**Background**

We are a field service company that sows cover crops and spreads fertilizer on trial plots and small fields. We build and repair our own equipment. A tractor packs the soil and wastes the headland. We need an autonomous field seeding robot vehicle that navigates by itself and broadcasts seed or granular fertilizer. We will build 20 a year.

**Goals**

- Carry 95 kg of granules (1.1 kg/l) in four channels, each with its own rate.
- Spread up to 100 kg/ha over a 4 m swath at 4.5 km/h.
- Drive straight, move sideways and turn on the spot without tearing the seedbed.
- Climb a 10% slope on tilled soil, laden.
- Work for an hour on one charge on level ground.
- Let two people take off the applicator with hand tools, so that the vehicle can do other work.
- Let two people push a dead, emptied robot off the field.

**Constraints**

- At most 2,100 mm long, 1,250 mm wide at any wheel angle, and 1,500 mm high with everything shut.
- At least 200 mm clear of the ground between the wheels.
- At most 350 kg empty, for our tail lift.
- Filling edge no higher than 1,300 mm.
- Laden, it must stand on a 15° slope in any direction.
- Rain, dust, mud and corrosive fertilizer.
- Openings to moving parts to ISO 13857; a stop button that halts drives and spreading.
- 48 V, to suit our chargers.
- It carries our lidar (103 mm across, 72 mm high, 1/4-20 screw, two 4 mm dowels 89 mm apart), which must look out over the load, and our satellite antenna (5/8-11 thread).
- Room to clamp 10 kg of crop sensors under the vehicle.

# The design

**Turning without tearing the seedbed**

I start with the weight. My budget is 263 kg empty, but adding up the pieces gives about 299 kg, and 25 kg of ballast at the front makes it 324 kg, so I size with the heaviest figure. With 95 kg of granules that is 419 kg, or 4,110 N. The load hangs behind the rear wheels, and I estimate 74% of the weight on them: 1,520 N a wheel.

Skid steering is the simplest layout, and it fails. With a 1,050 mm wheelbase and 710 mm track, at a grip of 0.5, turning on the spot takes 0.5 × 4,110 × 0.525 / (4 × 0.355) = 760 N of push at each wheel. The grip itself gives 514 N. Steering only the front wheels cannot move the robot sideways. So all four wheels steer, each about an upright axis through its own middle, over ±95°. Turning on the spot needs 56°, crabbing 90°.

A fork over each wheel would need an arm on both sides. I use a one-sided leg of 80 × 40 × 3 tube, outside the wheel. I size it for a rear wheel sliding sideways at a grip of 0.8, 1,220 N at the ground. With the wheel's offset this bends the upright by about 820 N·m, or some 120 MPa at the cable hole. S235 carries that as a single load.

The steering shaft is C45, 35 mm thick with a 16 mm bore. At the lower bearing it sees 1,220 N × 0.6 m = 730 N·m, or 181 MPa. Two 32007 tapered roller bearings carry it. Their load centres are some 82 mm apart, so the upper one takes about 9 kN and the lower one 10 kN, well inside a static rating of around 50 kN. Fatigue at the cable hole and at the shaft's sharp shoulder still has to be worked out.

Turning a standing tyre on firm ground needs roughly 0.8 × 1,520 N × 45 mm = 55 N·m. The 400 W servo gives 1.27 N·m × 25 × 3.5 × 0.72 = 80 N·m through a worm gearbox and a 20:70 spur pair. I would rather stand the servo upright over the shaft, but the box has 207 mm between corner plate and deck. The 120 mm servo and 24 mm pinion would leave 63 mm for gearbox and plug. The right-angle worm lies flat, and helps to hold the angle without a brake. Both seats in each corner plate are bored in one set-up, which keeps the gear centres at 90 mm. A pin in the gear meets pegs at ±100°, before the wheel cable in the hollow shaft is over-twisted.

**Pull in soft soil**

A chain down the leg would run in the dirt, so the motors sit in the hubs: 500 W, geared 15:1, 66 N·m rated and 100 N·m peak. Four give 4 × 66 / 0.205 = 1,290 N. A 10% climb with 15% rolling resistance needs 1,028 N. The front wheels are light there and grip only some 200 N each, so each rear motor must give some 64 N·m, just under its rating. Without the ballast they would grip 140 N, and each rear motor would have to give 70 N·m. Each hub has a parking brake, and a knob that frees the wheel for pushing.

The axle's flats bear on a 12.7 mm S355 plate, since S235 would yield there. The rim is split: two laser-cut discs pinch the tyre on the drum, and taking one off frees it. A foam insert rules out punctures.

**Four streams of granules**

A drop boom would have to be 4 m wide against a 1,250 mm limit, so the granules are thrown. Each of four stainless hoppers holds about 23.6 l, together 104 kg at 1.1 kg/l. Under each, a fluted acetal roller delivers 15 cm³ a turn. At 80 rpm the four give 4.8 l/min, or 5.3 kg/min, where 100 kg/ha asks for 3.0. A brush wider than a flute shuts the flow when the roller stands.

Hoses lead to four 140 mm impellers, two wide and two high, running at up to 2,000 rpm, or 14.7 m/s at the tip. A grid at the outlet would break up the stream. Instead each impeller throws through a slot 12 mm wide whose mouth is 102 mm from the vanes; ISO 13857 asks for 100. Above each roller a sieve with 8 mm slots keeps fingers 110 mm away.

The hopper floors slope at only 24° to 28° front and rear. At 45° the rear floor would take 94 mm more height, which I would rather keep for a low rim and a low load.

The applicator hangs on the rear face by four M8 bolts, and is wired through two plugs. I allow 160 kg at 0.25 m from the face: 390 N·m, or 2.5 kN at each of two rows of hitch bolts 155 mm apart. The lower front corners of its cage are cut off at 45°, because a turning rear tyre sweeps a ball of 211 mm radius that would hit a square corner.

**A dry box**

The chassis is a welded frame of 40 × 40 and 20 × 40 tube, with a welded floor and screwed panels bedded in sealant. The deck's lip hangs over the panels and its hollow seal is squeezed by four latches, so the whole deck comes off for service. The 30 kg battery lies in the front bay, 0.93 m ahead of the rear axle, where it holds the nose down by 270 N·m. A 25 kg steel bar of 670 × 80 × 60 mm, screwed through the front panel to the front rail, adds 290 N·m.

A 24 V, 60 A converter feeds the applicator, whose motors peak at 52 A. The stop button opens a safety relay that cuts the torque of all four drivers, the spreaders' supply and the brakes' current, so the brakes close. The computer stays on.

The lidar stands on a mast, its window centred 1,305 mm up. Two 20 mm rails under the box take the crop sensors.

**Making twenty a year**

No piece justifies a mould or die. Frames are sawn tube, drilled in jigs and MIG welded. Covers are laser cut and bent. The meter housing, with its inner channels, is sintered nylon, and the spreader housings are printed PETG. Each impeller runs in a printed scroll of its own, which is changed when worn. Motors, gearboxes, bearings, battery, drivers, tyres, latches and plugs are bought.

The frame is welded and coated first. Panels, ballast and steering units follow, then legs, wheels and shrouds, then battery and electronics. Deck and applicator are built on the bench and go on last. Once its shroud, head cover, wheel and liner are off, a leg comes off by four screws driven from below, with its shaft left in place.

**Check against the brief**

- Payload and four rates: met, 104 kg of room.
- 100 kg/ha: met by roller volume. The 4 m swath is to be tested.
- Speed: met on firm ground, 5.2 km/h on the free tyre radius, about 4.9 with the tyre pressed in 10 mm. For 4.5 that leaves 8% for slip on tilled soil, which has to be measured.
- Straight, sideways, on the spot: met by the steering angles. How much the wheels scrape the seedbed as they turn at a standstill is to be tested.
- 10% climb: not shown; long climbs are to be tested. The 64 N·m for each rear motor is only 3% under the rating, on a guessed rolling resistance. If the soil drags more, the rear motors need a higher rating.
- One hour: 2.4 kWh at about 1.8 kW gives 1.3 h; to be tested.
- Applicator removal: four bolts and two plugs. Empty it weighs an estimated 60 kg. At 30 kg each it may be dropped, so a pallet truck, 540 mm over its forks and lifting to 200 mm, belongs to the robot's kit. Two timbers 60 mm high on the forks carry the cage's lower tubes and leave 33 mm under the motors; taking it off this way with two people is to be tested.
- Pushing: about 480 N for two people; to be tested. If it dies in mid-turn, the worms lock its wheels askew. So the encoder plate has a 50 mm hole over each 44 mm steering pinion. With the deck off and the pinion's screw out, two long M4 screws draw the pinion up, the wheel is turned straight by hand, and the pinion goes back in and holds it to within half a tooth, or 2.6°. This is to be tested too.
- Size: met, at most 1,860 long and 1,132 wide with wheels and outlet vanes turned, 1,339 high (2,100, 1,250 and 1,500 allowed).
- Ground clearance: met, 221 mm for 200 asked; tyres pressed in 10 mm leave about 210, to be measured laden. The lowest points are the spreader motors, which hang 27 mm below their cage and can be struck.
- Mass: 324 kg by estimate, 25 kg of it ballast. That is only 7% under the limit, so the robot must be weighed.
- Filling edge: met, 1,140 mm of 1,300.
- 15° slope: I estimate tipping at 22° rearward and 27° sideways; to be tested on a ramp. Without the ballast on the front rail it would be 18° rearward, and at 15° a 20 kg bag on the rear rim would tip it. Nose up, it pulls with 1,060 N; the rear brakes hold 2 × 120 / 0.205 = 1,170 N and the front ones hardly anything. Rear brakes of 80 N·m would hold only 780 N. Whether the robot stands is to be tried on the same ramp.
- Weather and fertilizer: to be tested.
- ISO 13857: met at sieves and hopper drains. The outlet slots are drawn at the full 12 mm, above which 120 is asked, so a scroll printed slightly too wide would miss it, and its slot must be drawn narrower. A drain's rubber cap alone would come off by hand, and if the shut-off slide over the roller is open, a finger would then reach the roller. So a hose clip holds each cap, and it takes a screwdriver to open. The deck's latches open by hand over the steering gears, and need a catch that takes a tool. Stop circuit: to be tested on each robot with its wheels raised.
- 48 V: met by the battery. Whether the company's chargers suit LiFePO4 and the charging socket has to be asked.
- Lidar and antenna: both fit. Rearward, the lid handles hide what lies more than 5° below level, so seeing anyone who crouches there is missed. A safety scanner at the rear, looking out above the granule streams, must stop the robot for them. Its place, its bracket and its two channels into the stop circuit, whose relay has no free socket, have to be worked out; whether dust trips it is to be tested. The mast shades part of the antenna's sky, so reception is to be tested.
- Crop sensors: met, about 70 MPa in a rail at three times their weight, where S235 yields at 235.
- Navigating by itself: not shown; the software has to be written and tried.

Three more weak points stay open. There is no suspension, so a wheel can lift on hard, uneven ground; if the robot then slips or won't hold, its frame needs a pivot. The shallow hoppers rely on the shaking of travel to empty, and the rest is brushed down; the company must say whether that will do, or the floors become steeper. The rear wheels carry most of the load, so their tyres and motors will wear first; their life is still to be worked out.

The rear scanner, the narrower outlet slots and the deck's catches aren't in the model that follows yet, and they hold up the model's release.

design.py (build123d, millimetres) builds the pieces and their assembly, and ends with product, the parts list, where each made piece names the folder of its shop programs. Its other words: bodies: what moves as one, the first standing still; joins: how the copies of a body hold; joints: a tree, each at 0 in the pose drawn; stops: copies that meet at the end of a range; couples: gears, screws, belts and cables; rolls: how it runs on the floor; cables: drawn only; order: each copy with the way it comes from, and how far; show: about six seconds of the product at work; along: threaded on before the wire is fixed; carries: the load of its use; yearly: how many are made in a year; spec: the ratings, loads, sizes and flows of such a product; drives: what moves each axis; tools: tool points with their payload. Part 1 of 5:

FILE: design.py
"""Four-wheel-steered field robot with a four-channel granule applicator. The hoppers are at the rear, +x."""
import functools
import math
from collections import defaultdict

from build123d import *


# Stock sheet and plate
GA18, GA16, GA14, GA12, GA11, GA10 = 1.21, 1.52, 1.9, 2.66, 3.04, 3.42
PLATE5, PLATE8, PLATE10, PLATE13 = 4.76, 7.94, 9.53, 12.7
CLEAR = {3: 3.4, 4: 4.5, 5: 5.5, 6: 6.6, 8: 9}  # clearance holes; a hole at the screw's own size is tapped
CLINCH_HOLE = {3: 4.2, 4: 5.4, 5: 6.4}
RIVET_HOLE, RIVET_HEAD, RIVET_THREAD = 7, 8, (3.5, 9)  # flush M5 rivet nut, for tube walls
ACCESS = {4: 9, 5: 11, 8: 15}  # lets a screw's head through a tube's near wall
SLEEVE_D, SLEEVE_HOLE, SLEEVE_CHAMFER = 12, 12.2, 15  # keeps an M8 bolt from crushing a tube; its welds are dressed flush
LAYER = 0.25  # of the printed pieces
EDGE_BREAK = 0.3  # on the cut edges of sheet that a hand meets; too small to draw
VENT = 3.5  # lets the air out of a tube that is welded shut

# Axes
WHEELBASE, TRACK, TYRE_D, TYRE_W = 1050, 710, 410, 100
STEER_RANGE, STEER_STOP = 95, 100

# Chassis box
FRAME_L, FRAME_W, BOX_Z = 1247, 897, 590
RAIL, TOP_RAIL, TUBE_WALL, POST_H = 40, 20, 2, 122  # the welded frame
RAIL_SHORT = 4  # side rails end short of the rounded corners
CROSS_X, POST_X = 205, (-590, -162, 162, 590)
RAIL_Z = BOX_Z + PLATE10 + RAIL / 2
RAIL_TOP = RAIL_Z + RAIL / 2
TOP_RAIL_Z = RAIL_TOP + POST_H + RAIL / 2
FRAME_TOP = TOP_RAIL_Z + RAIL / 2
PANEL_H, PANEL_R, PANEL_RETURN, PANEL_GAP = 213, 3, 22, 0.5
BOX_X, BOX_Y = FRAME_L / 2 + GA16, FRAME_W / 2 + GA16
SCREW_LOW_Z, SCREW_HIGH_Z = 650, 775
END_SCREW_Y = {RAIL_Z: (120, 276, 309, 395), SCREW_HIGH_Z: (120, 395)}
STRIP_Y, STRIP_H = 328, {RAIL_Z: RAIL, SCREW_HIGH_Z: 30}  # the strips under the hitch
BALLAST, BALLAST_UP, BALLAST_SEAT = (670, 80, 60), 15, 8  # the bar on the front rail, how far its middle lies above the rail's, and what its screws clamp
FLOOR_Z, FLOOR_GAP = BOX_Z + PLATE10 - GA18, 0.4  # the gap to the corner plates takes seam sealer
GASKET_T, GASKET_GAP, GASKET_W = 8, 5.5, 14
INNER_POST_Y, DECK_POST, POST_CAP = 215, 20, 4  # posts behind the hitch and under the deck
DECK_LIP, DECK_PLAY = 19, 1
DECK_Z = FRAME_TOP + GASKET_GAP + GA11
DECK_X, DECK_Y = BOX_X + DECK_PLAY + GA11, BOX_Y + DECK_PLAY + GA11
LATCH_Y, LATCH_SCREW_Z, KEEPER_Z, KEEPER_PITCH = 368, (712, 728), 797, 18
HOOK_DROP = 18  # the keeper's hook hangs so low that the latch's loop swings off it under the implement's frame
SOCKET_Z, SOCKET_PLAY = 736, 0.5
THREAD_OF = {"Bus socket": 16, "Panel socket": 20, "Isolator": 20, "Charge socket": 24, "Power socket": 30, "Deck gland": 32}  # no plug fits another's socket
REAR_SOCKETS, FRONT_SOCKETS = {"Power socket": -40, "Bus socket": 20}, {"Isolator": 190, "Charge socket": -190}  # from the panel's middle
HANGER, HANGER_Y, HANGER_Z, HANGER_SCREWS, TOOL_RAIL_Y, TOOL_RAIL_L = 20, 360, 480, (21, 38), 322, 580
HANGER_TOP = FLOOR_Z - PLATE5
GRAB_L, GRAB_Z, GRAB_STRAP_X, GRAB_STRAP = 270, 581, 112, (18, 62)

# Battery and electronics
BATTERY = (340, 280, 175)  # in the front bay, where it balances the implement
MOUNT_H, MOUNT_OFFSET, DRIVER_Y, DRIVER_MOUNT_Y, BAY_MOUNT_Y = 35, 12, 310, 60, 85
END_MOUNT_X, CROSS_MOUNT_X = FRAME_L / 2 - RAIL / 2 - MOUNT_OFFSET, CROSS_X + MOUNT_OFFSET
BAY_X, BAY_MOUNT_X = (END_MOUNT_X + CROSS_MOUNT_X) / 2, (END_MOUNT_X - CROSS_MOUNT_X) / 2
POWER_MOUNT = (CROSS_X - MOUNT_OFFSET, 120)
PLATE_Z, PLATE_EDGE = RAIL_TOP + MOUNT_H, 10
TRAY_DEPTH, TRAY_X, TRAY_LIP, STRAP_W = 36, BAY_MOUNT_X + PLATE_EDGE, (200, 30), 40
STRAP_PAD_X, STRAP_PAD_T, STRAP_GAP = 140, 6, 4
BATTERY_Z = RAIL_TOP + GA14 - TRAY_DEPTH + GA14
MODULES = {  # length, width, height, sockets
    "Wheel driver": (164, 120, 42, 8), "Steering driver": (160, 110, 36, 7), "Fuse holder": (80, 36, 32, 2), "Charge fuse": (60, 30, 26, 2), "Contactor": (90, 56, 44, 5),
    "Distribution block": (170, 44, 30, 10), "Precharge resistor": (60, 22, 18, 2), "Precharge relay": (56, 30, 30, 3), "Safety relay": (114, 76, 36, 7), "Deck terminal": (72, 36, 24, 4),
    "Converter 24 V": (160, 100, 50, 4), "Converter 12 V": (84, 76, 32, 5), "Vehicle controller": (170, 90, 34, 7), "Computer": (170, 120, 62, 7), "Satellite receiver": (120, 80, 36, 2)}
MODULE_EAR, PORT_PITCH, PORT_H = 7, 16, 8
DRIVER_LAYOUT = {"Wheel driver": (-100, 0, 0), "Steering driver": (100, 0, 0)}  # x, y and turn on their plate
POWER_LAYOUT = {"Fuse holder": (-135, -60, 0), "Charge fuse": (-140, 0, 0), "Contactor": (-125, 80, 0), "Precharge relay": (-20, 62, 0), "Precharge resistor": (-20, 16, 0),
                "Distribution block": (55, 115, 0), "Converter 12 V": (-10, -60, 0), "Safety relay": (120, 30, 0), "Deck terminal": (120, -85, 0)}
CONTROL_LAYOUT = {"Vehicle controller": (-130, 0, 90), "Converter 24 V": (128, 0, -90)}
BOARD, BOARD_HOLES, BOARD_SPACER, TERMINAL_PITCH, TERMINALS, TERMINAL_H = (180, 110, 1.6), (170, 100), 10, 12, 12, 5
BOARD_R, BUTTON_HEADER, ENCODER_HEADERS = 3, (-50, 30), [(14 * n, 38) for n in range(1, 5)]

# Steering unit. Heights count from the box's underside; +x points to the middle of the chassis
BEARING_BORE, BEARING_D, BEARING_W, BEARING_SPAN = 35, 62, 18, 70  # 32007 tapered roller bearing
CUP_SEAT = BEARING_D - 0.04  # P7; the cones slide on the shaft's h6, and the ring nut sets their preload
SEAL_BORE, SEAL_W = 45, 8
HOUSING_D, HOUSING_FLANGE_D, HOUSING_FLANGE_T, HOUSING_PCD, HOUSING_WAIST = 76, 112, 16, 92, 54
LOW_BEARING_Z = -6
HIGH_BEARING_Z = LOW_BEARING_Z + BEARING_SPAN
HOUSING_TOP = HIGH_BEARING_Z + BEARING_W
PILOT_PLAY, LEAD_IN = 0.04, 0.8
MODULE, GEAR_TEETH, PINION_TEETH, BACKLASH = 2, 70, 20, 0.12
CENTRES = MODULE * (GEAR_TEETH + PINION_TEETH) / 2
GEAR_HUB_D, GEAR_HUB_H, GEAR_W, GEAR_WINDOW_D, GEAR_WINDOW_R = 46, 10, 20, 25, 46
GEAR_TOP, GEAR_BORE = HOUSING_TOP + GEAR_HUB_H + GEAR_W, BEARING_BORE + 0.05
KEY, KEY_Z, KEY_DEPTH, GEAR_KEYWAY = (10, 8, 25), 95, 5, 20.8  # DIN 6885 A 10 x 8
PINION_BORE, PINION_W, PINION_KEY, PINION_KEYWAY, PINION_Z = 18, 24, 6, 11.8, 91  # DIN 6885 6 x 6
PINION_FIT = PINION_BORE + 0.02
PINION_DRAW_R = 13.3  # two M4 holes, to draw the pinion by when a dead robot's wheels stand askew
STOP_PIN_D, STOP_PIN_R, STOP_PIN_L, STOP_Z, STOP_PEG_L = 12, 45, 70, 54, 20
STOP_PEG_R = HOUSING_WAIST / 2 + 1
STOP_ANGLE = 180 - STEER_STOP - math.degrees(math.asin(STOP_PIN_D / STOP_PIN_R))
GEARBOX_H, GEARBOX_PILOT, GEARBOX_PILOT_H, GEARBOX_PCD, WORM_OFFSET = 78, 60, 2.5, 75, 40  # size 040 worm gearbox, alike on both faces
SERVO, SERVO_X, SERVO_L = 60, 85, 120
SHAFT_FLANGE_D, SHAFT_FLANGE_T, SHAFT_PCD, SHAFT_PILOT, SHAFT_PILOT_H, SHAFT_BORE, DOWEL = 84, 10, 66, 25, 6, 16, 6
STOP_PIN_HOLE, DOWEL_HOLE, BORE_CHAMFER = STOP_PIN_D - 0.03, DOWEL - 0.02, 1.5  # reamed undersize for a press fit
SHAFT_THREAD, SHAFT_PITCH, ENCODER_BORE, SHAFT_TOP = (108, 125), 1.5, 25, 160
SPACER_H, ENCODER_D, ENCODER_H, ENCODER_EARS = 40, 60, 21, 36
ENCODER_Z = PLATE10 + GEARBOX_H + SPACER_H + GA11
CORNER_OUT, CORNER_RUN, CORNER_IN = ((FRAME_L - WHEELBASE) / 2 - 0.5, (FRAME_W - TRACK) / 2 - 0.5), 75, (135, 50)
WHEEL_CABLE, BUSH_BORE = 7.5, 11
TWIST_LOOP = (175, 400, 390)  # y of its bight, x and y of its way back: the wheel cable's free loop over each corner

# Leg. Heights count from the box's underside; -y points outward
AXLE_Z = TYRE_D / 2 - BOX_Z
SHROUD_W, SHROUD_OUT, SHROUD_IN, SHROUD_TOP, SHROUD_WALL, SHROUD_PLAY = 142, 180, 100, -8, GA16, 0.3
SHROUD_INSIDE, RIB_W = SHROUD_W - 2 * SHROUD_WALL, 14
SEAM_Y = -62  # cheeks any deeper would not clear the brake's punch
HEAD_UNDER, HEAD_FLAT_Y, HEAD_SLOPE, ARCH_R, SHOULDER_R, EDGE_R = -106, 21, 19, 70, 10, 4
BOSS_D, CHIN_Z, CHIN_ANGLE = 172, -336, 18
SIDE_SCREWS = ((-22, -112), (-101, -164), (-108, -294))
LEG_TUBE, LEG_WALL, ARM_Z, ARM_END, UPRIGHT_END = (80, 40), 3, -78, 45, -315
UPRIGHT_Y = -(SHROUD_IN + SHROUD_WALL + PLATE13 + LEG_TUBE[1] / 2)
PAD_D, PAD_TOP, CABLE_HOLE = 100, ARM_Z + LEG_TUBE[1] / 2 + PLATE13, 24
AXLE_PLATE_W, AXLE_PLATE_H, LINER_SCREWS = 70, 130, ((-24, 45), (24, 45), (0, 112))
AXLE_D, AXLE_FLATS, AXLE_THREAD, AXLE_END, HUB_D = 24, 20, 20, 136, 50
LEG_CABLE_Y, LEG_GROMMET_Z, WHEEL_PLUG_Z = -AXLE_END - 30, ARM_Z - 6, (-300, -230)
DRUM_D, DRUM_W, DRUM_LEAD_IN, DISC_D = 253.2, 70, 2, 280  # split rim 10 x 2.75: the drum is the beads' seat, the discs are its flanges
DRUM_BOSS_D, DRUM_BOSS_H, DISC_RINGS, DRUM_THREAD = 80, 11, ((112, 6), (56, 3)), 14
BEAD_D, BEAD_W = 252.5, 72  # tyre 100/80-10: its beads sit tight on the drum and are pinched between the discs
CARCASS_D, LUGS, LUG_W, LUG_ANGLE = 376, 13, 20, 42

# Deck
PORTAL_X, PORTAL_Y, PORTAL_H, PORTAL_FOOT, PORTAL_PITCH = -400, 185, 229, (90, 56), 68
PORTAL_TOP = DECK_Z + GA11 + PORTAL_H + TOP_RAIL
MAST, MAST_Y, MAST_H, MAST_HOLES, MAST_PITCH, RUNG_H = 20, 42, 202, 9, 20, 47
LIDAR_D, LIDAR_H, LIDAR_DOWELS, LIDAR_PLATE = 103, (18, 40, 14), 89, (104, 110)
LIDAR_Z = PORTAL_TOP + MAST_H + GA11
SHELF_L, SHELF_W, IMU_X, IMU, IMU_PITCH = 150, 56, -108, (58, 50, 56), 36
CAMERA_Y, CAMERA, CAMERA_PITCH = -135, (34, 60, 38), 30
ANTENNA_AT, ANTENNA_D, ANTENNA_PLATE = (-360, -298), 150, (80, 6.35)
PEDESTAL_H, PEDESTAL_D, PEDESTAL_FOOT, PEDESTAL_PCD = 86, 28, (72, 8), 54
STUD_D, STUD_PITCH, STUD_L, STUD_RELIEF = 15.875, 2.309, 18, (12.5, 4.15)  # 5/8-11 UNC antenna stud
HOOD_W, HOOD_H, HOOD_FOOT, HOOD_SCREW_IN = 230, 223, 20, 20
HOOD_TAPE, HOOD_SEAT = (20, 3), 2  # sponge tape under the hood, and its height when squeezed
HOOD_Z = DECK_Z + HOOD_SEAT
NAV_X, COMPUTER_X, WINDOW_EDGE, WINDOW_T = (-435, -300), (-300, -130), 12, 3
STOP_X, STOP_HOLE, STOP_TRAVEL = -203, 22.3, 4  # 22 mm panel hole
JUNCTION_AT, JUNCTION, JUNCTION_PITCH = (-198, 116), (50, 75, 28), 50
DECK_SOCKET_AT = (-335, -168)
DECK_GLAND_AT, GLAND_H, GLAND_BACK, DECK_PLUG_AT, DECK_PLUG, UMBILICAL = (-160, -65), 26, 11, (-30, -65), (26, 90), 9
HOOD_GROMMET_D, SENSOR_GROMMET_AT, LAPTOP_GROMMET_AT = 20, (-40, 130), (60, 26)  # y, and height over the hood's foot
DECK_LAYOUT = {"Computer": (-245, 0, 90), "Satellite receiver": (-378, -15, 90)}
LAPTOP, LAPTOP_AT, LAPTOP_TURN, LAPTOP_LEAN = (344, 235, 20), (62, 168), 53, 10

# Implement frame
TUBE, IMPLEMENT_X, IMPLEMENT_Y, IMPLEMENT_TOP = 25, (642, 970), 410, 820
CAGE_Y, CAGE_Z, KNEE_RUN, HOPPER_BAR_TOP, CAGE_CROSS_X = 220, 248, 102, 1030, (790, 938)
FRONT_X, REAR_X, SIDE_Y = IMPLEMENT_X[0] + TUBE / 2, IMPLEMENT_X[1] - TUBE / 2, CAGE_Y - TUBE / 2
SILL_Z, FRAME_Z, HOPPER_BAR_Z = CAGE_Z + TUBE / 2, IMPLEMENT_TOP - TUBE / 2, HOPPER_BAR_TOP - TUBE / 2
LEDGE_T, LEDGE_TOP = 8, 445
HITCH_X, HITCH_BOLT, HITCH_W, HITCH_EDGE, HITCH_R = BOX_X + GA11, 27, 30, 16, 10
HITCH_Y = [side * (SIDE_Y + k * (TUBE / 2 + HITCH_BOLT)) for side in (-1, 1) for k in (-1, 1)]  # a bracket on each side of each post

# Hopper. Its origin is the middle of the outlet, on the frame
CHANNEL_Y, OUTLET_X = (-300, -100, 100, 300), 872
HOPPER_L, HOPPER_W, HOPPER_H, SHOULDER_Z, SIDE_SHOULDER_Z = 440, 194, 320, 75, 72
HOPPER_FRONT = IMPLEMENT_X[0] + TUBE - OUTLET_X
HOPPER_REAR = HOPPER_FRONT + HOPPER_L
OUTLET, FUNNEL_FOOT, SEAT_W, HOPPER_SCREW_Y, METER_SCREWS = (132, 96), (69, 51), 140, 55, (100, 122)
LID_LIP, LID_PLAY, LID_OPEN = 13, 0.7, 115
HINGE_Y, HINGE_W, HINGE_AXIS, HINGE_D, HINGE_LEAF = 62, 36, (-5, 6), 8, (22, 2)
DOUBLER_W = 40
HANDLE_X, HANDLE_PITCH, HANDLE_H, HANDLE_FOOT = 170, 76, 34, 6
SIEVE_Z, SIEVE_SLOT, SIEVE_PITCH, SIEVE_TAB, SIEVE_SCREW_Z = (65, 70), (76, 8), 13, (40, 140, 20), 112  # the tab's width, top and lip

# Meter but for its gearmotor. Its origin is on the roller's axis
METER_DROP, METER_SLANT = 70, 60
ROLLER_D, ROLLER_L, FLUTES, FLUTE_D, METER_SHAFT, METER_FLAT = 50, 50, 8, 10, 8, 7
METER_W, METER_D, METER_BORE, METER_BOLTS, THROAT, THROAT_Z = 55.6, 78, 51.4, 82, (32, 48), 30
RELIEF_R, RELIEF_FROM, CHUTE = 35, 70, (17, -15, 31)  # behind the brush the granules fall free of the flutes; the chute's start and its two sides
COVER_T, COVER_SPIGOT, COVER_PLAY, COVER_D, COVER_EAR, COVER_HOLE = 9, 2, 0.4, 56, 6, 17
SMALL_BEARING = (8, 22, 7)  # 608-2RS
SMALL_SEAT = SMALL_BEARING[1] - 0.01
METER_JOURNAL, METER_CHAMFER, METER_SHAFT_ENDS, METER_DRIVE_FLAT, METER_SCREW_FLAT = METER_SHAFT - 0.02, 0.5, (-34, 70), 33, 12
BRUSH, BRUSH_ANGLE, BRUSH_PLAY = (16, 12), 45, 0.2  # wider than a flute, so that the standing roller shuts the flow; 10 of its height is free bristle
SLIDE_Z, SLIDE_W, SLIDE_Y, SLIDE_TRAVEL, SLIDE_PLAY, SLIDE_GUIDE = 43, 84, (-34.5, 80.5), 67.5, 0.3, (92, 76, 8)  # the shut-off slide, by its upper face
SLIDE_SCREW, SLIDE_GRIP = (35.5, 50), (8, 66, 20)  # x and y of its thumb screw; x, y and size of its finger hole
DRAIN_Z, DRAIN_L, DRAIN_CAP = 58, 34, (17, 3)  # the drain takes the same hose as the spout; the cap's depth and wall, which suits the hose's clip
SPIGOT_D, SPIGOT_BORE, SPOUT, HOSE_BORE, HOSE_WALL, HOSE_LAP = 32, 27, (52, 80), 31, 3, 22  # the hose is stretched over its spigots
GEARMOTOR_W, GEARMOTOR_D, GEARMOTOR_L = 38, 48, 190

# Spreader. Its origin is on the impeller's axis, on the shelf
SPREADER_X, SPREADER_Y, UPPER_NEAR_TURN = 845, 112, -12
BOWL_D, BOWL_H, BOWL_WALL, BOWL_FLOOR, BOWL_RIM, COVER_PLATE = 212, 68, 3, 4, 4, 4
DUCT = ((80, -34), (175, -47), (175, 77), (60, 77))
BOWL_BOSSES, BOWL_RIBS = (80, 150, 215, 290), (100, 125, 180, 258, 274, 325)
FOOT_R, FOOT_T = 120, 5
FOOT_ANGLE = math.degrees(math.asin((SIDE_Y - SPREADER_Y) / FOOT_R))  # the outer foot stands over the side of the cage
INLET_R, UPPER_INLET_H, LOWER_INLET_L, LOWER_INLET_SLANT = 53, 46, 64, 42
VANE_PIVOTS, VANE_EAR, VANE_SEAT, VANE_POCKET = ((165, -61), (168, 91)), 11, 7, 3
VANE, VANE_START, VANE_TAB, VANE_HOLE, VANE_HEAD = (90, 62), 20, 13, 5.3, 8.3
SCROLL_R, SCROLL_WALL, SCROLL_FLOOR, SCROLL_PLAY, SCROLL_DRAIN = 71, 2.7, 2, 0.3, (36, 4)  # the impeller's own room in the bowl; radius and size of its drain holes
NOZZLE_W, NOZZLE_END, NOZZLE_FLOOR, TONGUE_R = 12, 140, 7, 1.5  # its only opening: ISO 13857 asks 100 from a 12 slot to the vanes
LID_RIB, LID_DOME = 3, (80, 30, 4)
IMPELLER_D, IMPELLER_Z, IMPELLER_HUB, IMPELLER_VANES, IMPELLER_VANE_H = 2 * (SCROLL_R - 1), 10, (16, 24), 4, 32
IMPELLER_TAB, TAB_PLAY = (35, 55), 0.15  # each vane stands in a slot of the disc
MOTOR_D, MOTOR_L, MOTOR_PCD, MOTOR_PILOT, MOTOR_SHAFT, MOTOR_FLAT = 60, 55, 45, 22, 8, 7
SPREADER_SHELF = (764, 943)
TIER_Z = (CAGE_Z + TUBE + GA11, LEDGE_TOP + GA11)

# Control box
CONTROL_AT, CONTROL, CONTROL_LID, CONTROL_WALL, CONTROL_BOSS = (-222.5, 733), (205, 170, 100), 48, 3, 12
CONTROL_SCREWS = ((-78, FRAME_Z - CONTROL_AT[1]), (78, FRAME_Z - CONTROL_AT[1]), (-SIDE_Y - CONTROL_AT[0], -66))
BUTTON_AT, ENTRY, CONTROL_HINGE_X = (-56, 62), (160, 14), 55
LOOM_CABLE, LOOM_SPREAD, METER_CABLE, IMPELLER_CABLE = 7, 6, 4.5, 5
TRUNK_AT, TRUNK_SPREAD = (22.5, -18.5), 2.6  # the four impeller leads, from the middle of the cage's front post

X, Y, Z = Vector(1, 0, 0), Vector(0, 1, 0), Vector(0, 0, 1)
BOTH = (-1, 1)
ON_BASE = (Align.CENTER, Align.CENTER, Align.MIN)
CUT = Mode.SUBTRACT


# Features and sketches that many pieces share
def polar(r, angle, z=0):
    return Vector(r * math.cos(math.radians(angle)), r * math.sin(math.radians(angle)), z)


def ring_of(r, count, start=0, z=0):
    return [polar(r, start + 360 * k / count, z) for k in range(count)]


def corners_of(length, width, z=0):
    return [Vector(i * length / 2, j * width / 2, z) for i in BOTH for j in BOTH]


def rods(points, way, d, length, mode=Mode.ADD):
    with Locations(*[Plane(Vector(p), z_dir=way).location for p in points]):
        Cylinder(d / 2, length, align=ON_BASE, mode=mode)


def drill(points, way, d, depth):
    rods(points, way, d, depth, CUT)


def rivet_holes(piece):
    for points, out in RIVET_NUTS[piece]:
        with Locations(*[Plane(Vector(p), z_dir=out).location for p in points]):
            CounterSinkHole(RIVET_HOLE / 2, RIVET_HEAD / 2, TUBE_WALL, 90)


def sleeve_holes(points, way, width):
    """Holes through both walls, each with a weld chamfer; the points lie on the tube's axis."""
    with Locations(*[Plane(Vector(p) + way * (side * width / 2), z_dir=way * side).location for p in points for side in BOTH]):
        CounterSinkHole(SLEEVE_HOLE / 2, SLEEVE_CHAMFER / 2, TUBE_WALL, 90)


def reach_through(points, out, width, screw, wall=TUBE_WALL):
    """Holes for screws that sit inside a tube, on its far wall; the points lie on the tube's axis."""
    drill([Vector(p) + out * (width / 2) for p in points], -out, ACCESS[screw], wall)
    drill([Vector(p) - out * (width / 2) for p in points], out, CLEAR[screw], wall)


def block(xs, ys, zs, mode=Mode.ADD):
    with Locations(tuple(sum(span) / 2 for span in (xs, ys, zs))):
        Box(*(abs(b - a) for a, b in (xs, ys, zs)), mode=mode)


def about(size):
    return -size / 2, size / 2


def prism(sketch, plane, start, end, mode=Mode.ADD):
    extrude(plane.offset(start) * sketch, end - start, dir=plane.z_dir, mode=mode)


def outline(points, radius=0):
    with BuildSketch() as shape:
        with BuildLine():
            Polyline(*points, close=True)
        make_face()
        if radius:
            fillet(shape.vertices(), radius)
    return shape.sketch


def rounded(length, width, radius, at=(0, 0)):
    with BuildSketch() as shape:
        with Locations(at):
            RectangleRounded(length, width, radius)
    return shape.sketch


def hexagon(flats):
    with BuildSketch() as shape:
        RegularPolygon(flats / 2, 6, major_radius=False)
    return shape.sketch


def flatted(d, low, high):
    """A round section cut to flats at x = low and x = high."""
    with BuildSketch() as shape:
        Circle(d / 2)
        with Locations(((low + high) / 2, 0)):
            Rectangle(high - low, d + 2, mode=Mode.INTERSECT)
    return shape.sketch


def turn(profile, mode=Mode.ADD):
    """Revolves (radius, height) points about Z."""
    revolve(Plane.XZ * outline(profile), Axis.Z, mode=mode)


def tube(w, h, length, wall=TUBE_WALL, start=0, end=0):
    """A length of hollow section along X, w along Y; start and end are mitres through the axis."""
    with BuildSketch() as section:
        RectangleRounded(w, h, 2 * wall)
        RectangleRounded(w - 2 * wall, h - 2 * wall, wall, mode=CUT)
    prism(section.sketch, Plane.YZ, -length / 2 - w, length / 2 + w)
    for side, mitre in zip(BOTH, (start, end)):
        split(bisect_by=Plane((side * length / 2, 0, 0), z_dir=polar(-side, -mitre)), keep=Keep.TOP)


def folded(points, t, r=None):
    """The section of a bent sheet: one face runs through the points, the metal lies to their left, r is the inside radius."""
    face = [Vector(p) for p in points]
    left = [Z.cross(b - a).normalized() for a, b in zip(face, face[1:])]
    back = [p + (a + b) * (t / (1 + a.dot(b))) for p, a, b in zip(face, [left[0], *left], [*left, left[-1]])]
    with BuildSketch() as section:
        add(outline([*face, *reversed(back)]))
        for k in range(1, len(face) - 1):
            inside, outside = (back[k], face[k]) if left[k - 1].cross(left[k]).Z > 0 else (face[k], back[k])
            fillet(section.vertices().sort_by_distance(inside)[0], r or t)
            fillet(section.vertices().sort_by_distance(outside)[0], (r or t) + t)
    return section.sketch


def involute(teeth):
    """Spur teeth of 20 degrees, the first on +X."""
    pitch = MODULE * teeth / 2
    base, root, tip = pitch * math.cos(math.radians(20)), pitch - 1.25 * MODULE, pitch + MODULE
    roll = lambda r: math.tan(math.acos(base / r)) - math.acos(base / r)
    half = lambda r: math.degrees((math.pi * MODULE / 2 - BACKLASH) / (2 * pitch) + roll(pitch) - roll(max(r, base)))
    radii = [max(root, base) + (tip - max(root, base)) * k / 4 for k in range(5)]
    with BuildSketch() as wheel:
        with BuildLine():
            for angle in (360 * k / teeth for k in range(teeth)):
                for side in BOTH:
                    Spline(*[polar(r, angle + side * half(r)) for r in radii])
                    if root < base:
                        Line(polar(root, angle + side * half(root)), polar(base, angle + side * half(root)))
                ThreePointArc(*[polar(tip, angle + k * half(tip)) for k in (-1, 0, 1)])
                ThreePointArc(*[polar(root, angle + a) for a in (half(root), 180 / teeth, 360 / teeth - half(root))])
        make_face()
    return wheel.sketch


def on_plate(at):
    return Location((at[0], at[1], 0), (0, 0, at[2]))


def spot(place, point):
    return (place * Pos(Vector(point))).position


def heading(place, way):
    return spot(place, way) - place.position


def module_ears(name):
    length, width = MODULES[name][:2]
    return [Vector(side * (length / 2 + MODULE_EAR), side * (width / 2 - 11), 0) for side in BOTH]


def module_ports(name):
    _, width, height, count = MODULES[name]
    return [Vector((k - (count - 1) / 2) * PORT_PITCH, 11 - width / 2, height + PORT_H) for k in range(count)]


def layout_holes(layout):
    return [spot(on_plate(at), ear) for name, at in layout.items() for ear in module_ears(name)]


# Chassis. On the rails that run round the box, -y is the outer face
CROSS_RAIL_TOP = ((BAY_MOUNT_Y, -MOUNT_OFFSET), (POWER_MOUNT[1], MOUNT_OFFSET), (DRIVER_Y - DRIVER_MOUNT_Y, 0), (DRIVER_Y + DRIVER_MOUNT_Y, 0))
RIVET_NUTS = {  # for each tube, rows of places and the way that they face
    "Side rail": [([(side * GRAB_STRAP_X, -RAIL / 2, 0) for side in BOTH], -Y)],
    "End rail": [([(side * x, -RAIL / 2, 0) for x in END_SCREW_Y[RAIL_Z] for side in BOTH], -Y), ([(side * BAY_MOUNT_Y, MOUNT_OFFSET, RAIL / 2) for side in BOTH], Z)],
    "Cross rail": [([(side * x, y, RAIL / 2) for x, y in CROSS_RAIL_TOP for side in BOTH], Z), ([(side * (HANGER_Y + y), 0, -RAIL / 2) for side in BOTH for y in HANGER_SCREWS], -Z)],
    "Top side rail": [([(x, -TOP_RAIL / 2, SCREW_HIGH_Z - TOP_RAIL_Z) for x in POST_X], -Y)],
    "Top end rail": [([(side * x, -TOP_RAIL / 2, SCREW_HIGH_Z - TOP_RAIL_Z) for x in END_SCREW_Y[SCREW_HIGH_Z] for side in BOTH], -Y)],
    "Frame post": [([(SCREW_LOW_Z - RAIL_TOP - POST_H / 2, -TOP_RAIL / 2, 0)], -Y)],
    "Hanger bar": [([(side * TOOL_RAIL_Y, HANGER / 2, 0) for side in BOTH], Y)]}


def make_side_rail():
    with BuildPart() as rail:
        tube(RAIL, RAIL, FRAME_L - 2 * RAIL_SHORT)
        rivet_holes("Side rail")
    return rail.part


def make_end_rail():
    with BuildPart() as rail:
        tube(RAIL, RAIL, FRAME_W - 2 * RAIL)
        rivet_holes("End rail")
        sleeve_holes([(y, 0, 0) for y in HITCH_Y], Y, RAIL)
    return rail.part


def make_cross_rail():
    with BuildPart() as rail:
        tube(RAIL, RAIL, FRAME_W - 2 * RAIL)
        rivet_holes("Cross rail")
    return rail.part


def make_top_side_rail():
    with BuildPart() as rail:
        tube(TOP_RAIL, RAIL, FRAME_L - 2 * RAIL_SHORT)
        rivet_holes("Top side rail")
    return rail.part


def make_top_end_rail():
    with BuildPart() as rail:
        tube(TOP_RAIL, RAIL, FRAME_W - 2 * TOP_RAIL)
        rivet_holes("Top end rail")
        sleeve_holes([(y, 0, SCREW_HIGH_Z - TOP_RAIL_Z) for y in HITCH_Y], Y, TOP_RAIL)
    return rail.part


def make_frame_post():
    with BuildPart() as post:
        tube(TOP_RAIL, RAIL, POST_H)
        rivet_holes("Frame post")
    return post.part


def make_hitch_post():  # leads the implement's pull from the top rail down into the end rail
    with BuildPart() as post:
        tube(TOP_RAIL, RAIL, POST_H)
    return post.part


DECK_POST_H = DECK_Z - GA11 - POST_CAP - RAIL_TOP


def make_deck_post():  # keeps the deck from sagging under the mast
    with BuildPart() as post:
        tube(DECK_POST, DECK_POST, DECK_POST_H)
    return post.part


def make_sleeve(length):
    with BuildPart() as sleeve:
        Cylinder(SLEEVE_D / 2, length, align=ON_BASE)
        Hole(CLEAR[8] / 2)
    return sleeve.part


def make_end_rail_sleeve():
    return make_sleeve(RAIL)


def make_top_rail_sleeve():
    return make_sleeve(TOP_RAIL)


def make_cage_sleeve():
    return make_sleeve(TUBE)


def corner_outline(grow=0):
    """The corner plate as it lies at the rear near corner, about the steering axis."""
    (end, side), (far, near) = CORNER_OUT, CORNER_IN
    return [(end, -side), (end, CORNER_RUN + grow), (-near - grow / 2, far + grow), (-far - grow, near + grow / 2), (-CORNER_RUN - grow, -side)]


def gearbox_holes(z=0):
    return [p + X * CENTRES for p in ring_of(GEARBOX_PCD / 2, 4, 45, z)]


def make_corner_plate(stock=0):
    """Stock is left in both seats for boring."""
    with BuildPart() as plate:
        prism(Rot(0, 0, -135) * outline(corner_outline(), PANEL_R), Plane.XY, 0, PLATE10)
        drill([(0, 0, 0)], Z, HOUSING_D - stock, PLATE10)
        for side in BOTH:  # notches let the housing's stop pegs through
            prism(Rot(0, 0, side * STOP_ANGLE) * rounded(STOP_PEG_L + 3, STOP_PIN_D + 2, 2, (STOP_PEG_R + STOP_PEG_L / 2, 0)), Plane.XY, 0, PLATE10, CUT)
        drill([(CENTRES, 0, 0)], Z, GEARBOX_PILOT - stock, PLATE10)
        drill(ring_of(HOUSING_PCD / 2, 6, 30), Z, 8, PLATE10)
        drill(gearbox_holes(), Z, CLEAR[6], PLATE10)
    return plate.part


def make_floor():  # laps half of each rail
    with BuildSketch() as sheet:
        Rectangle(FRAME_L - RAIL, FRAME_W - RAIL)
        for i in BOTH:
            for j in BOTH:
                add(outline([(i * (WHEELBASE / 2 + x), j * (y - TRACK / 2)) for x, y in corner_outline(FLOOR_GAP)]), mode=CUT)
        fillet(sheet.vertices(), PANEL_R)
    with BuildPart() as floor:
        extrude(sheet.sketch, GA18)
        drill([p for y in HANGER_SCREWS for p in corners_of(2 * CROSS_X, 2 * (HANGER_Y + y))], Z, RIVET_HEAD + 2, GA18)
    return floor.part


def side_screws():
    return [(x, 0, z - BOX_Z) for x in POST_X for z in (SCREW_LOW_Z, SCREW_HIGH_Z)]


def make_side_panel():
    with BuildPart() as panel:
        prism(folded([(-BOX_X, PANEL_RETURN), (-BOX_X, 0), (BOX_X, 0), (BOX_X, PANEL_RETURN)], GA16, PANEL_R), Plane.XY, 0, PANEL_H)
        drill(side_screws() + [(side * GRAB_STRAP_X, 0, RAIL_Z - BOX_Z) for side in BOTH], Y, CLEAR[5], GA16)
    return panel.part


def end_screws():
    return [(side * y, z - BOX_Z, GA16) for z, row in END_SCREW_Y.items() for y in row for side in BOTH]


def hitch_bolts():
    return [(y, z - BOX_Z, GA16) for y in HITCH_Y for z in STRIP_H]


def make_end_panel(sockets, bolts=()):
    with BuildPart() as panel:
        prism(rounded(2 * (BOX_Y - PANEL_RETURN - PANEL_GAP), PANEL_H, 1.5, (0, PANEL_H / 2)), Plane.XY, 0, GA16)
        drill(end_screws(), -Z, CLEAR[5], GA16)
        drill([(side * LATCH_Y, z - BOX_Z, 0) for side in BOTH for z in LATCH_SCREW_Z], Z, CLINCH_HOLE[4], GA16)
        for name, y in sockets.items():
            drill([(y, SOCKET_Z - BOX_Z, 0)], Z, THREAD_OF[name] + SOCKET_PLAY, GA16)
        if bolts:
            drill(bolts, -Z, CLEAR[8], GA16)
    return panel.part


def make_front_panel():  # with the isolator and the charging socket
    return make_end_panel(FRONT_SOCKETS)


def make_rear_panel():
    return make_end_panel(REAR_SOCKETS, hitch_bolts())


def strip_screws(z):
    return [(side * y, 0, GA11) for y in END_SCREW_Y[z] if y < STRIP_Y for side in BOTH]


def make_hitch_strip(z):
    with BuildPart() as strip:
        prism(rounded(2 * STRIP_Y, STRIP_H[z], 3), Plane.XY, 0, GA11)
        drill(strip_screws(z), -Z, CLEAR[5], GA11)
        drill([(y, 0, 0) for y in HITCH_Y], Z, CLEAR[8], GA11)
    return strip.part


def make_lower_hitch_strip():
    return make_hitch_strip(RAIL_Z)


def make_upper_hitch_strip():
    return make_hitch_strip(SCREW_HIGH_Z)


def ballast_screws(z=0):
    return [(side * y, -BALLAST_UP, z) for y in END_SCREW_Y[RAIL_Z] if y < BALLAST[0] / 2 for side in BOTH]


def make_ballast_bar():  # keeps the laden robot from tipping rearward
    length, height, depth = BALLAST
    with BuildPart() as bar:
        prism(rounded(length, height, 3), Plane.XY, 0, depth)
        drill(ballast_screws(), Z, CLEAR[5], BALLAST_SEAT)
        drill(ballast_screws(BALLAST_SEAT), Z, ACCESS[5], depth)
    return bar.part


def hood_screws(span):
    return [(x, side * (HOOD_W / 2 + HOOD_FOOT - 7), 0) for x in (span[0] + HOOD_SCREW_IN, span[1] - HOOD_SCREW_IN) for side in BOTH]


def portal_screws():
    return [p + X * PORTAL_X for p in corners_of(PORTAL_PITCH, 2 * PORTAL_Y)]


def deck_nuts():
    return {4: hood_screws(NAV_X) + hood_screws(COMPUTER_X) + layout_holes(DECK_LAYOUT), 5: portal_screws() + [p + Vector(ANTENNA_AT) for p in ring_of(PEDESTAL_PCD / 2, 3)]}


def make_deck():
    bend = 2 * GA11
    with BuildPart() as deck:
        prism(folded([(DECK_X, -DECK_LIP), (DECK_X, 0), (-DECK_X, 0), (-DECK_X, -DECK_LIP)], GA11), Plane.XZ, bend + 1 - DECK_Y, DECK_Y - bend - 1)
        prism(folded([(DECK_Y, -DECK_LIP), (DECK_Y, 0), (-DECK_Y, 0), (-DECK_Y, -DECK_LIP)], GA11), Plane.YZ, bend + 1 - DECK_X, DECK_X - bend - 1)
        for size, points in deck_nuts().items():
            drill(points, -Z, CLINCH_HOLE[size], GA11)
        drill([DECK_SOCKET_AT], -Z, THREAD_OF["Panel socket"] + SOCKET_PLAY, GA11)
        drill([DECK_GLAND_AT], -Z, THREAD_OF["Deck gland"] + SOCKET_PLAY, GA11)
        for end in BOTH:
            drill([(end * DECK_X, side * LATCH_Y + k * KEEPER_PITCH / 2, KEEPER_Z - DECK_Z) for side in BOTH for k in BOTH], X * -end, 3, GA11)
    return deck.part


def make_hanger_foot():
    with BuildPart() as foot:
        inner, outer = -HANGER / 2 - 6, HANGER_SCREWS[1] + 9
        prism(rounded(RAIL - 4, outer - inner, 4, (0, (inner + outer) / 2)), Plane.XY, 0, PLATE5)
        drill([(0, y, 0) for y in HANGER_SCREWS], Z, CLEAR[5], PLATE5)
    return foot.part


def make_hanger_post():
    with BuildPart() as post:
        tube(HANGER, HANGER, HANGER_TOP - HANGER_Z, start=45)
    return post.part


def make_hanger_bar():
    with BuildPart() as bar:
        tube(HANGER, HANGER, 2 * HANGER_Y, start=45, end=-45)
        rivet_holes("Hanger bar")
    return bar.part


def make_tool_rail():
    with BuildPart() as rail:
        tube(HANGER, HANGER, TOOL_RAIL_L)
        reach_through([(side * CROSS_X, 0, 0) for side in BOTH], Z, HANGER, 5)
    return rail.part


def make_grab_rail():
    with BuildPart() as rail:
        tube(HANGER, HANGER, GRAB_L)
    return rail.part


def make_grab_strap():
    width, height = GRAB_STRAP
    with BuildPart() as strap:
        prism(rounded(width, height, 3, (0, GRAB_Z - HANGER / 2 - RAIL_Z + height / 2)), Plane.XY, 0, PLATE5)
        drill([(0, 0, 0)], Z, CLEAR[5], PLATE5)
    return strap.part


def make_battery_tray():  # hangs between the front rail and the cross rail
    inner, end, floor = BATTERY[0] / 2 + 2 * GA14 + 1, BATTERY[1] / 2 + 2 * GA14 + 1, GA14 - TRAY_DEPTH
    lip_w, lip_h = TRAY_LIP
    with BuildPart() as tray:
        prism(folded([(-TRAY_X, 0), (-inner, 0), (-inner, floor), (inner, floor), (inner, 0), (TRAY_X, 0)], GA14), Plane.XZ, *about(BATTERY[1]))
        prism(folded([(-end, floor + lip_h), (-end, floor), (end, floor), (end, floor + lip_h)], GA14), Plane.YZ, *about(lip_w))
        drill(corners_of(2 * BAY_MOUNT_X, 2 * BAY_MOUNT_Y), Z, CLEAR[5], GA14)
    return tray.part


def make_battery_strap():
    inner, top = BATTERY[0] / 2 + GA11 + 1, BATTERY_Z + BATTERY[2] + STRAP_GAP - RAIL_TOP - GA14
    with BuildPart() as strap:
        prism(folded([(-TRAY_X, 0), (-inner, 0), (-inner, top), (inner, top), (inner, 0), (TRAY_X, 0)], GA11), Plane.XZ, *about(STRAP_W))
        drill([(side * BAY_MOUNT_X, 0, 0) for side in BOTH], Z, CLEAR[5], GA11)
    return strap.part


def board_holes(z=0):
    return [Vector(k * BOARD_HOLES[0] / 2, side * BOARD_HOLES[1] / 2, z) for k in (-1, 0, 1) for side in BOTH]


def make_electronics_plate(mount_x, mount_y, layout, board=False):
    with BuildPart() as plate:
        prism(rounded(2 * (mount_x + PLATE_EDGE), 2 * (mount_y + 2 * PLATE_EDGE), 8), Plane.XY, 0, GA11)
        drill(corners_of(2 * mount_x, 2 * mount_y), Z, CLEAR[5], GA11)
        drill(layout_holes(layout), Z, CLINCH_HOLE[4], GA11)
        if board:
            drill([spot(Rot(0, 0, 90), p) for p in board_holes()], Z, CLINCH_HOLE[3], GA11)
    return plate.part


def make_driver_plate():
    return make_electronics_plate(CROSS_X, DRIVER_MOUNT_Y, DRIVER_LAYOUT)


def make_power_plate():
    return make_electronics_plate(*POWER_MOUNT, POWER_LAYOUT)


def make_control_plate():
    return make_electronics_plate(BAY_MOUNT_X, BAY_MOUNT_Y, CONTROL_LAYOUT, board=True)


def make_output_board():  # eight fused and measured 24 V outputs on the CAN bus
    with BuildPart() as board:
        prism(rounded(*BOARD[:2], BOARD_R), Plane.XY, 0, BOARD[2])
        drill(board_holes(), Z, 3.2, BOARD[2])
    return board.part


# Steering unit
def housing_outside():
    """From the top down to the flange's rim."""
    r, flange = (HOUSING_D - PILOT_PLAY) / 2, HOUSING_FLANGE_D / 2
    return [(r - LEAD_IN, HOUSING_TOP), (r, HOUSING_TOP - LEAD_IN), (r, 0), (flange - LEAD_IN, 0), (flange, -LEAD_IN), (flange, LEAD_IN - HOUSING_FLANGE_T), (flange - LEAD_IN, -HOUSING_FLANGE_T)]


def housing_inside():
    """From the seal's mouth up to the upper bearing's."""
    seat, waist, low = CUP_SEAT / 2, HOUSING_WAIST / 2, LOW_BEARING_Z + BEARING_W
    return [(seat + LEAD_IN, -HOUSING_FLANGE_T), (seat, LEAD_IN - HOUSING_FLANGE_T), (seat, low), (waist, low),
            (waist, HIGH_BEARING_Z), (seat, HIGH_BEARING_Z), (seat, HOUSING_TOP - LEAD_IN), (seat + LEAD_IN, HOUSING_TOP)]


def make_bearing_housing():
    with BuildPart() as housing:
        turn(housing_outside() + housing_inside())
        drill(ring_of(HOUSING_PCD / 2, 6, 30), -Z, CLEAR[8], HOUSING_FLANGE_T)
        for side in BOTH:
            drill([polar(HOUSING_D / 2, side * STOP_ANGLE, STOP_Z)], polar(-1, side * STOP_ANGLE), STOP_PIN_HOLE, HOUSING_D / 4)
    return housing.part


def shaft_outside():
    """From the top down to the pilot's end."""
    top, seat, land, flange, pilot = (d / 2 for d in (ENCODER_BORE, BEARING_BORE, SEAL_BORE, SHAFT_FLANGE_D, SHAFT_PILOT - PILOT_PLAY))
    neck, foot = PAD_TOP + SHAFT_FLANGE_T, PAD_TOP - SHAFT_PILOT_H
    return [(top - LEAD_IN, SHAFT_TOP), (top, SHAFT_TOP - LEAD_IN), (top, SHAFT_THREAD[1]), (seat - SHAFT_PITCH, SHAFT_THREAD[1]), (seat, SHAFT_THREAD[1] - SHAFT_PITCH),
            (seat, LOW_BEARING_Z), (land - LEAD_IN, LOW_BEARING_Z), (land, LOW_BEARING_Z - 2 * LEAD_IN),
            (land, neck), (flange - LEAD_IN, neck), (flange, neck - LEAD_IN), (flange, PAD_TOP), (pilot, PAD_TOP), (pilot, foot + LEAD_IN), (pilot - LEAD_IN, foot)]


def shaft_mouth():
    """The chamfer where the cable enters the bore."""
    foot = PAD_TOP - SHAFT_PILOT_H
    return [(SHAFT_BORE / 2 + BORE_CHAMFER, foot), (SHAFT_BORE / 2, foot + BORE_CHAMFER)]


def make_steering_shaft():
    with BuildPart() as shaft:
        turn(shaft_outside() + shaft_mouth() + [(SHAFT_BORE / 2, SHAFT_TOP)])
        fillet([e for e in shaft.edges().filter_by(GeomType.CIRCLE) if abs(e.radius - SEAL_BORE / 2) < 0.01 and e.center().Z < PAD_TOP + SHAFT_FLANGE_T + 1], 1.2)
        drill(ring_of(SHAFT_PCD / 2, 4, 0, PAD_TOP), Z, 8, SHAFT_FLANGE_T)
        drill([polar(SHAFT_PCD / 2, side * 45, PAD_TOP) for side in BOTH], Z, DOWEL + 0.1, SHAFT_FLANGE_T)  # one for each hand of corner
        with BuildSketch(Plane.YZ.offset(BEARING_BORE / 2 - KEY_DEPTH)):
            with Locations((0, KEY_Z)):
                SlotOverall(KEY[2], KEY[0], rotation=90)
        extrude(amount=KEY_DEPTH, mode=CUT)
    return shaft.part


def make_steering_gear():
    bore, height = GEAR_BORE / 2, GEAR_HUB_H + GEAR_W
    with BuildPart() as gear:
        prism(involute(GEAR_TEETH), Plane.XY, GEAR_HUB_H, height)
        rods([(0, 0, 0)], Z, GEAR_HUB_D, GEAR_HUB_H)
        turn([(0, 0), (bore + LEAD_IN, 0), (bore, LEAD_IN), (bore, height), (0, height)], CUT)
        block((0, GEAR_KEYWAY), about(KEY[0]), (0, height), CUT)
        drill(ring_of(GEAR_WINDOW_R, 6, 30), Z, GEAR_WINDOW_D, height)
        drill([(-STOP_PIN_R, 0, 0)], Z, STOP_PIN_HOLE, height)
    return gear.part


def make_steering_pinion():
    bore = PINION_FIT / 2
    with BuildPart() as pinion:
        prism(involute(PINION_TEETH), Plane.XY, 0, PINION_W)
        turn([(0, 0), (bore + LEAD_IN, 0), (bore, LEAD_IN), (bore, PINION_W), (0, PINION_W)], CUT)
        block((0, PINION_KEYWAY), about(PINION_KEY), (0, PINION_W), CUT)
        drill([(0, side * PINION_DRAW_R, PINION_W) for side in BOTH], -Z, 4, 10)
    return pinion.part


def spacer_holes(z=0):
    return [p for p in gearbox_holes(z) if p.X > CENTRES]


def make_encoder_plate():
    reach, width = spacer_holes()[0].X + 11, 2 * ENCODER_EARS + 16
    with BuildPart() as plate:
        prism(rounded(reach + ENCODER_D / 2, width, 14, ((reach - ENCODER_D / 2) / 2, 0)), Plane.XY, 0, GA11)
        drill([(0, 0, 0)], Z, BEARING_BORE + 3, GA11)
        drill([(CENTRES, 0, 0)], Z, 50, GA11)  # to grease the teeth and to draw the pinion through
        drill(spacer_holes(), Z, CLEAR[6], GA11)
        drill([(0, side * ENCODER_EARS, 0) for side in BOTH], Z, CLINCH_HOLE[4], GA11)
    return plate.part


# Leg
def make_leg_upright():
    with BuildPart() as upright:
        tube(LEG_TUBE[1], LEG_TUBE[0], ARM_Z - UPRIGHT_END, LEG_WALL, end=-45)
        drill([(LEG_GROMMET_Z - (ARM_Z + UPRIGHT_END) / 2, -LEG_TUBE[1] / 2, 0)], Y, CABLE_HOLE, LEG_WALL)
    return upright.part


def make_leg_arm():
    length = ARM_END - UPRIGHT_Y
    with BuildPart() as arm:
        tube(LEG_TUBE[1], LEG_TUBE[0], length, LEG_WALL, start=-45)
        drill([(length / 2 - ARM_END, LEG_TUBE[1] / 2, 0)], -Y, CABLE_HOLE, LEG_WALL)
        reach_through([(length / 2 - ARM_END + p.X, 0, p.Y) for p in ring_of(SHAFT_PCD / 2, 4, 45)], -Y, LEG_TUBE[1], 8, LEG_WALL)  # the leg's screws are driven from below
    return arm.part


def make_leg_pad():
    with BuildPart() as pad:
        Cylinder(PAD_D / 2, PLATE13, align=ON_BASE)
        Hole(SHAFT_PILOT / 2)
        drill(ring_of(SHAFT_PCD / 2, 4, 45), Z, CLEAR[8], PLATE13)
        drill([polar(SHAFT_PCD / 2, 90)], Z, DOWEL_HOLE, PLATE13)
    return pad.part


def make_axle_plate():  # takes the hub motor's torque by two flats
    with BuildPart() as plate:
        with BuildSketch() as shape:
            Circle(AXLE_PLATE_W / 2)
            Rectangle(AXLE_PLATE_W, AXLE_PLATE_H, align=(Align.CENTER, Align.MIN))
            fillet(shape.vertices().group_by(Axis.Y)[-1], 6)
            add(flatted(AXLE_D + 0.4, *about(AXLE_FLATS + 0.3)), mode=CUT)
        extrude(amount=PLATE13)
        drill(LINER_SCREWS, Z, 5, PLATE13)
    return plate.part


ARCH_CORNER = (-SHROUD_IN, HEAD_UNDER - (SHROUD_IN + HEAD_FLAT_Y) * math.tan(math.radians(HEAD_SLOPE)))
ARCH = [(-SHROUD_IN, AXLE_Z), ARCH_CORNER, (HEAD_FLAT_Y, HEAD_UNDER), (SHROUD_W / 2 + 1, HEAD_UNDER)]

def leg_side():
    """The shrouded leg, seen from the rear."""
    with BuildSketch() as side:
        add(outline([*ARCH, (ARCH[-1][0], SHROUD_TOP), (-SHROUD_OUT, SHROUD_TOP), (-SHROUD_OUT, AXLE_Z)]))
        for corner, radius in ((ARCH[1], ARCH_R), (ARCH[2], ARCH_R), ((-SHROUD_OUT, SHROUD_TOP), SHOULDER_R)):
            fillet(side.vertices().sort_by_distance(Vector(corner))[0], radius)
    return side.sketch


CHIN = Plane((0, -SHROUD_OUT, CHIN_Z - 1), x_dir=X, z_dir=(0, math.cos(math.radians(CHIN_ANGLE)), math.sin(math.radians(CHIN_ANGLE))))
BOSS_INSIDE = BOSS_D / 2 - SHROUD_WALL


def make_leg_shroud():
    """One blank: the outer face with two cheeks, the roof and the chin. The seams are TIG welded and ground flush."""
    half, flat, roof = SHROUD_W / 2, SHROUD_W / 2 - EDGE_R, SHROUD_INSIDE / 2 - 0.5
    axle = CHIN.offset(SHROUD_WALL).intersect(Axis((0, 0, AXLE_Z), Y))
    with BuildSketch() as chin:
        with Locations((0, CHIN.to_local_coords(axle).Y)):
            Ellipse(BOSS_INSIDE, BOSS_INSIDE / CHIN.z_dir.Y)
        split(bisect_by=Plane.XZ.offset(-4), keep=Keep.BOTTOM)
    with BuildPart() as shroud:
        prism(folded([(-half, SEAM_Y), (-half, -SHROUD_OUT), (half, -SHROUD_OUT), (half, SEAM_Y)], SHROUD_WALL, EDGE_R - SHROUD_WALL), Plane.XY, CHIN_Z, SHROUD_TOP)
        prism(leg_side(), Plane.YZ, *about(SHROUD_W + 2), Mode.INTERSECT)
        block(about(SHROUD_W), (-SHROUD_OUT, EDGE_R - SHROUD_OUT), (SHROUD_TOP - SHOULDER_R - 1, SHROUD_TOP), CUT)
        hem = CHIN.from_local_coords((0, 8))
        prism(folded([(SEAM_Y, SHROUD_TOP), (-SHROUD_OUT, SHROUD_TOP), (-SHROUD_OUT, CHIN_Z)], SHROUD_WALL, SHOULDER_R - SHROUD_WALL), Plane.YZ, 0.8 - flat, flat - 0.8)
        prism(folded([(-SHROUD_OUT, AXLE_Z / 2), (-SHROUD_OUT, CHIN.origin.Z), (hem.Y, hem.Z)], SHROUD_WALL), Plane.YZ, 0.8 - flat, flat - 0.8)
        block((-roof, roof), (SHOULDER_R + 1 - SHROUD_OUT, SEAM_Y), (SHROUD_TOP - SHROUD_WALL, SHROUD_TOP))
        prism(chin.sketch, CHIN, 0, SHROUD_WALL)
        drill([(-half, y, z) for y, z in SIDE_SCREWS[1:]], X, CLEAR[4], SHROUD_W)
    return shroud.part


def boss_outline(r):
    """The boss round the axle, with a straight run up to each cheek."""
    cheek = Vector(SHROUD_W / 2, CHIN_Z - AXLE_Z)
    angle = math.degrees(math.atan2(cheek.Y, cheek.X) - math.acos(BOSS_D / 2 / cheek.length))
    root = polar(r, angle)
    tip = root + cheek - polar(BOSS_D / 2, angle)
    with BuildSketch() as boss:
        with BuildLine():
            ThreePointArc(root, (0, -r), (-root.X, root.Y))
            Polyline(root, tip, (-tip.X, tip.Y), (-root.X, root.Y))
        make_face()
    return Pos(0, AXLE_Z) * boss.sketch


def make_leg_skirt():
    with BuildPart() as room:
        prism(boss_outline(BOSS_INSIDE), Plane.XZ, SHROUD_IN, SHROUD_OUT + 10)
        split(bisect_by=CHIN.offset(SHROUD_WALL), keep=Keep.TOP)
    with BuildPart() as skirt:
        thicken([face for face in room.faces() if abs(face.normal_at().Y) < 0.1 and face.normal_at().Z < 0.9], SHROUD_WALL)
    return skirt.part


def make_leg_liner():
    """Closes the shroud toward the wheel."""
    with BuildPart() as liner:
        prism(folded(ARCH, SHROUD_WALL, ARCH_R), Plane.YZ, *about(SHROUD_INSIDE))
        prism(rounded(SHROUD_INSIDE, 2 * SHROUD_OUT, SHROUD_INSIDE / 2 - 0.01, (0, SHROUD_INSIDE / 2 - SHROUD_OUT)), Plane.XY, AXLE_Z, 0, Mode.INTERSECT)
        prism(boss_outline(BOSS_INSIDE - SHROUD_PLAY), Plane.XZ, SHROUD_IN, SHROUD_IN + SHROUD_WALL)
        drill([(0, -SHROUD_IN, AXLE_Z)], -Y, HUB_D + 2, SHROUD_WALL)
        drill([(x, -SHROUD_IN, AXLE_Z + z) for x, z in LINER_SCREWS], -Y, CLEAR[5], SHROUD_WALL)
    return liner.part


def make_liner_rib():  # takes the shroud's screws
    path = [(-SHROUD_IN, CHIN_Z + 6), ARCH[1], Vector(ARCH[2]) + polar(-24, HEAD_SLOPE)]
    with BuildPart() as rib:
        prism(folded(path, SHROUD_WALL + RIB_W, ARCH_R), Plane.XY, 0, PLATE5)
        prism(folded(path, SHROUD_WALL, ARCH_R), Plane.XY, 0, PLATE5, CUT)
        drill(SIDE_SCREWS, Z, 4, PLATE5)
    return rib.part


def make_leg_head():
    """The cover round the steering shaft."""
    with BuildPart() as head:
        with BuildSketch(Plane.XY.offset(SHROUD_TOP)):
            for width, mode in ((SHROUD_W, Mode.ADD), (SHROUD_INSIDE, CUT)):
                with Locations((0, -SHROUD_W / 2)):
                    SlotCenterToCenter(SHROUD_W, width, rotation=90, mode=mode)
            split(bisect_by=Plane.XZ.offset(-SEAM_Y - SHROUD_PLAY), keep=Keep.BOTTOM)
        extrude(amount=AXLE_Z / 2)
        prism(leg_side(), Plane.YZ, *about(SHROUD_W + 2), Mode.INTERSECT)
        drill([(-SHROUD_W / 2, *SIDE_SCREWS[0])], X, CLEAR[4], SHROUD_W)
    return head.part


def disc_screws(z=0):
    return [p for r, count in DISC_RINGS for p in ring_of(r, count, 0, z)]


def make_wheel_disc():
    with BuildPart() as disc:
        Cylinder(DISC_D / 2, PLATE5, align=ON_BASE)
        Hole(DRUM_BOSS_D / 2 + 0.2)
        drill(disc_screws(), Z, CLEAR[6], PLATE5)
    return disc.part


# Deck fittings
def make_portal_foot():
    with BuildPart() as foot:
        prism(rounded(*PORTAL_FOOT, 5), Plane.XY, 0, GA11)
        drill([(side * PORTAL_PITCH / 2, 0, 0) for side in BOTH], Z, CLEAR[5], GA11)
        drill([(0, 0, 0)], Z, 10, GA11)  # drain
    return foot.part


def make_portal_post():
    with BuildPart() as post:
        tube(RAIL, RAIL, PORTAL_H)
    return post.part


def make_portal_bar():
    with BuildPart() as bar:
        tube(RAIL, TOP_RAIL, 2 * PORTAL_Y + RAIL)
        reach_through([(CAMERA_Y + side * CAMERA_PITCH / 2, 0, 0) for side in BOTH], -Z, TOP_RAIL, 4)
    return bar.part


def make_mast_post():
    with BuildPart() as post:
        tube(MAST, MAST, MAST_H)
        drill([((k - (MAST_HOLES - 1) / 2) * MAST_PITCH, -MAST / 2, 0) for k in range(MAST_HOLES)], Y, CLEAR[5], MAST)
    return post.part


def make_mast_rung():
    with BuildPart() as rung:
        tube(MAST, MAST, 2 * MAST_Y - MAST)
    return rung.part


def make_sensor_shelf():
    with BuildPart() as shelf:
        prism(rounded(SHELF_L, SHELF_W, 4, ((MAST - SHELF_L) / 2, 0)), Plane.XY, 0, PLATE5)
        drill([(IMU_X + side * IMU_PITCH / 2, 0, 0) for side in BOTH], Z, CLEAR[4], PLATE5)
    return shelf.part


def make_lidar_plate():
    with BuildPart() as plate:
        prism(rounded(*LIDAR_PLATE, 36), Plane.XY, 0, GA11)
        drill([(0, 0, 0)], Z, 6.8, GA11)  # 1/4-20 UNC screw and two 4 mm dowels
        drill([(side * LIDAR_DOWELS / 2, 0, 0) for side in BOTH], Z, 4.3, GA11)
    return plate.part


def make_antenna_plate():
    size, thickness = ANTENNA_PLATE
    with BuildPart() as plate:
        prism(rounded(size, size, 6), Plane.XY, 0, thickness)
        drill(ring_of(PEDESTAL_PCD / 2, 3), Z, CLEAR[5], thickness)
    return plate.part
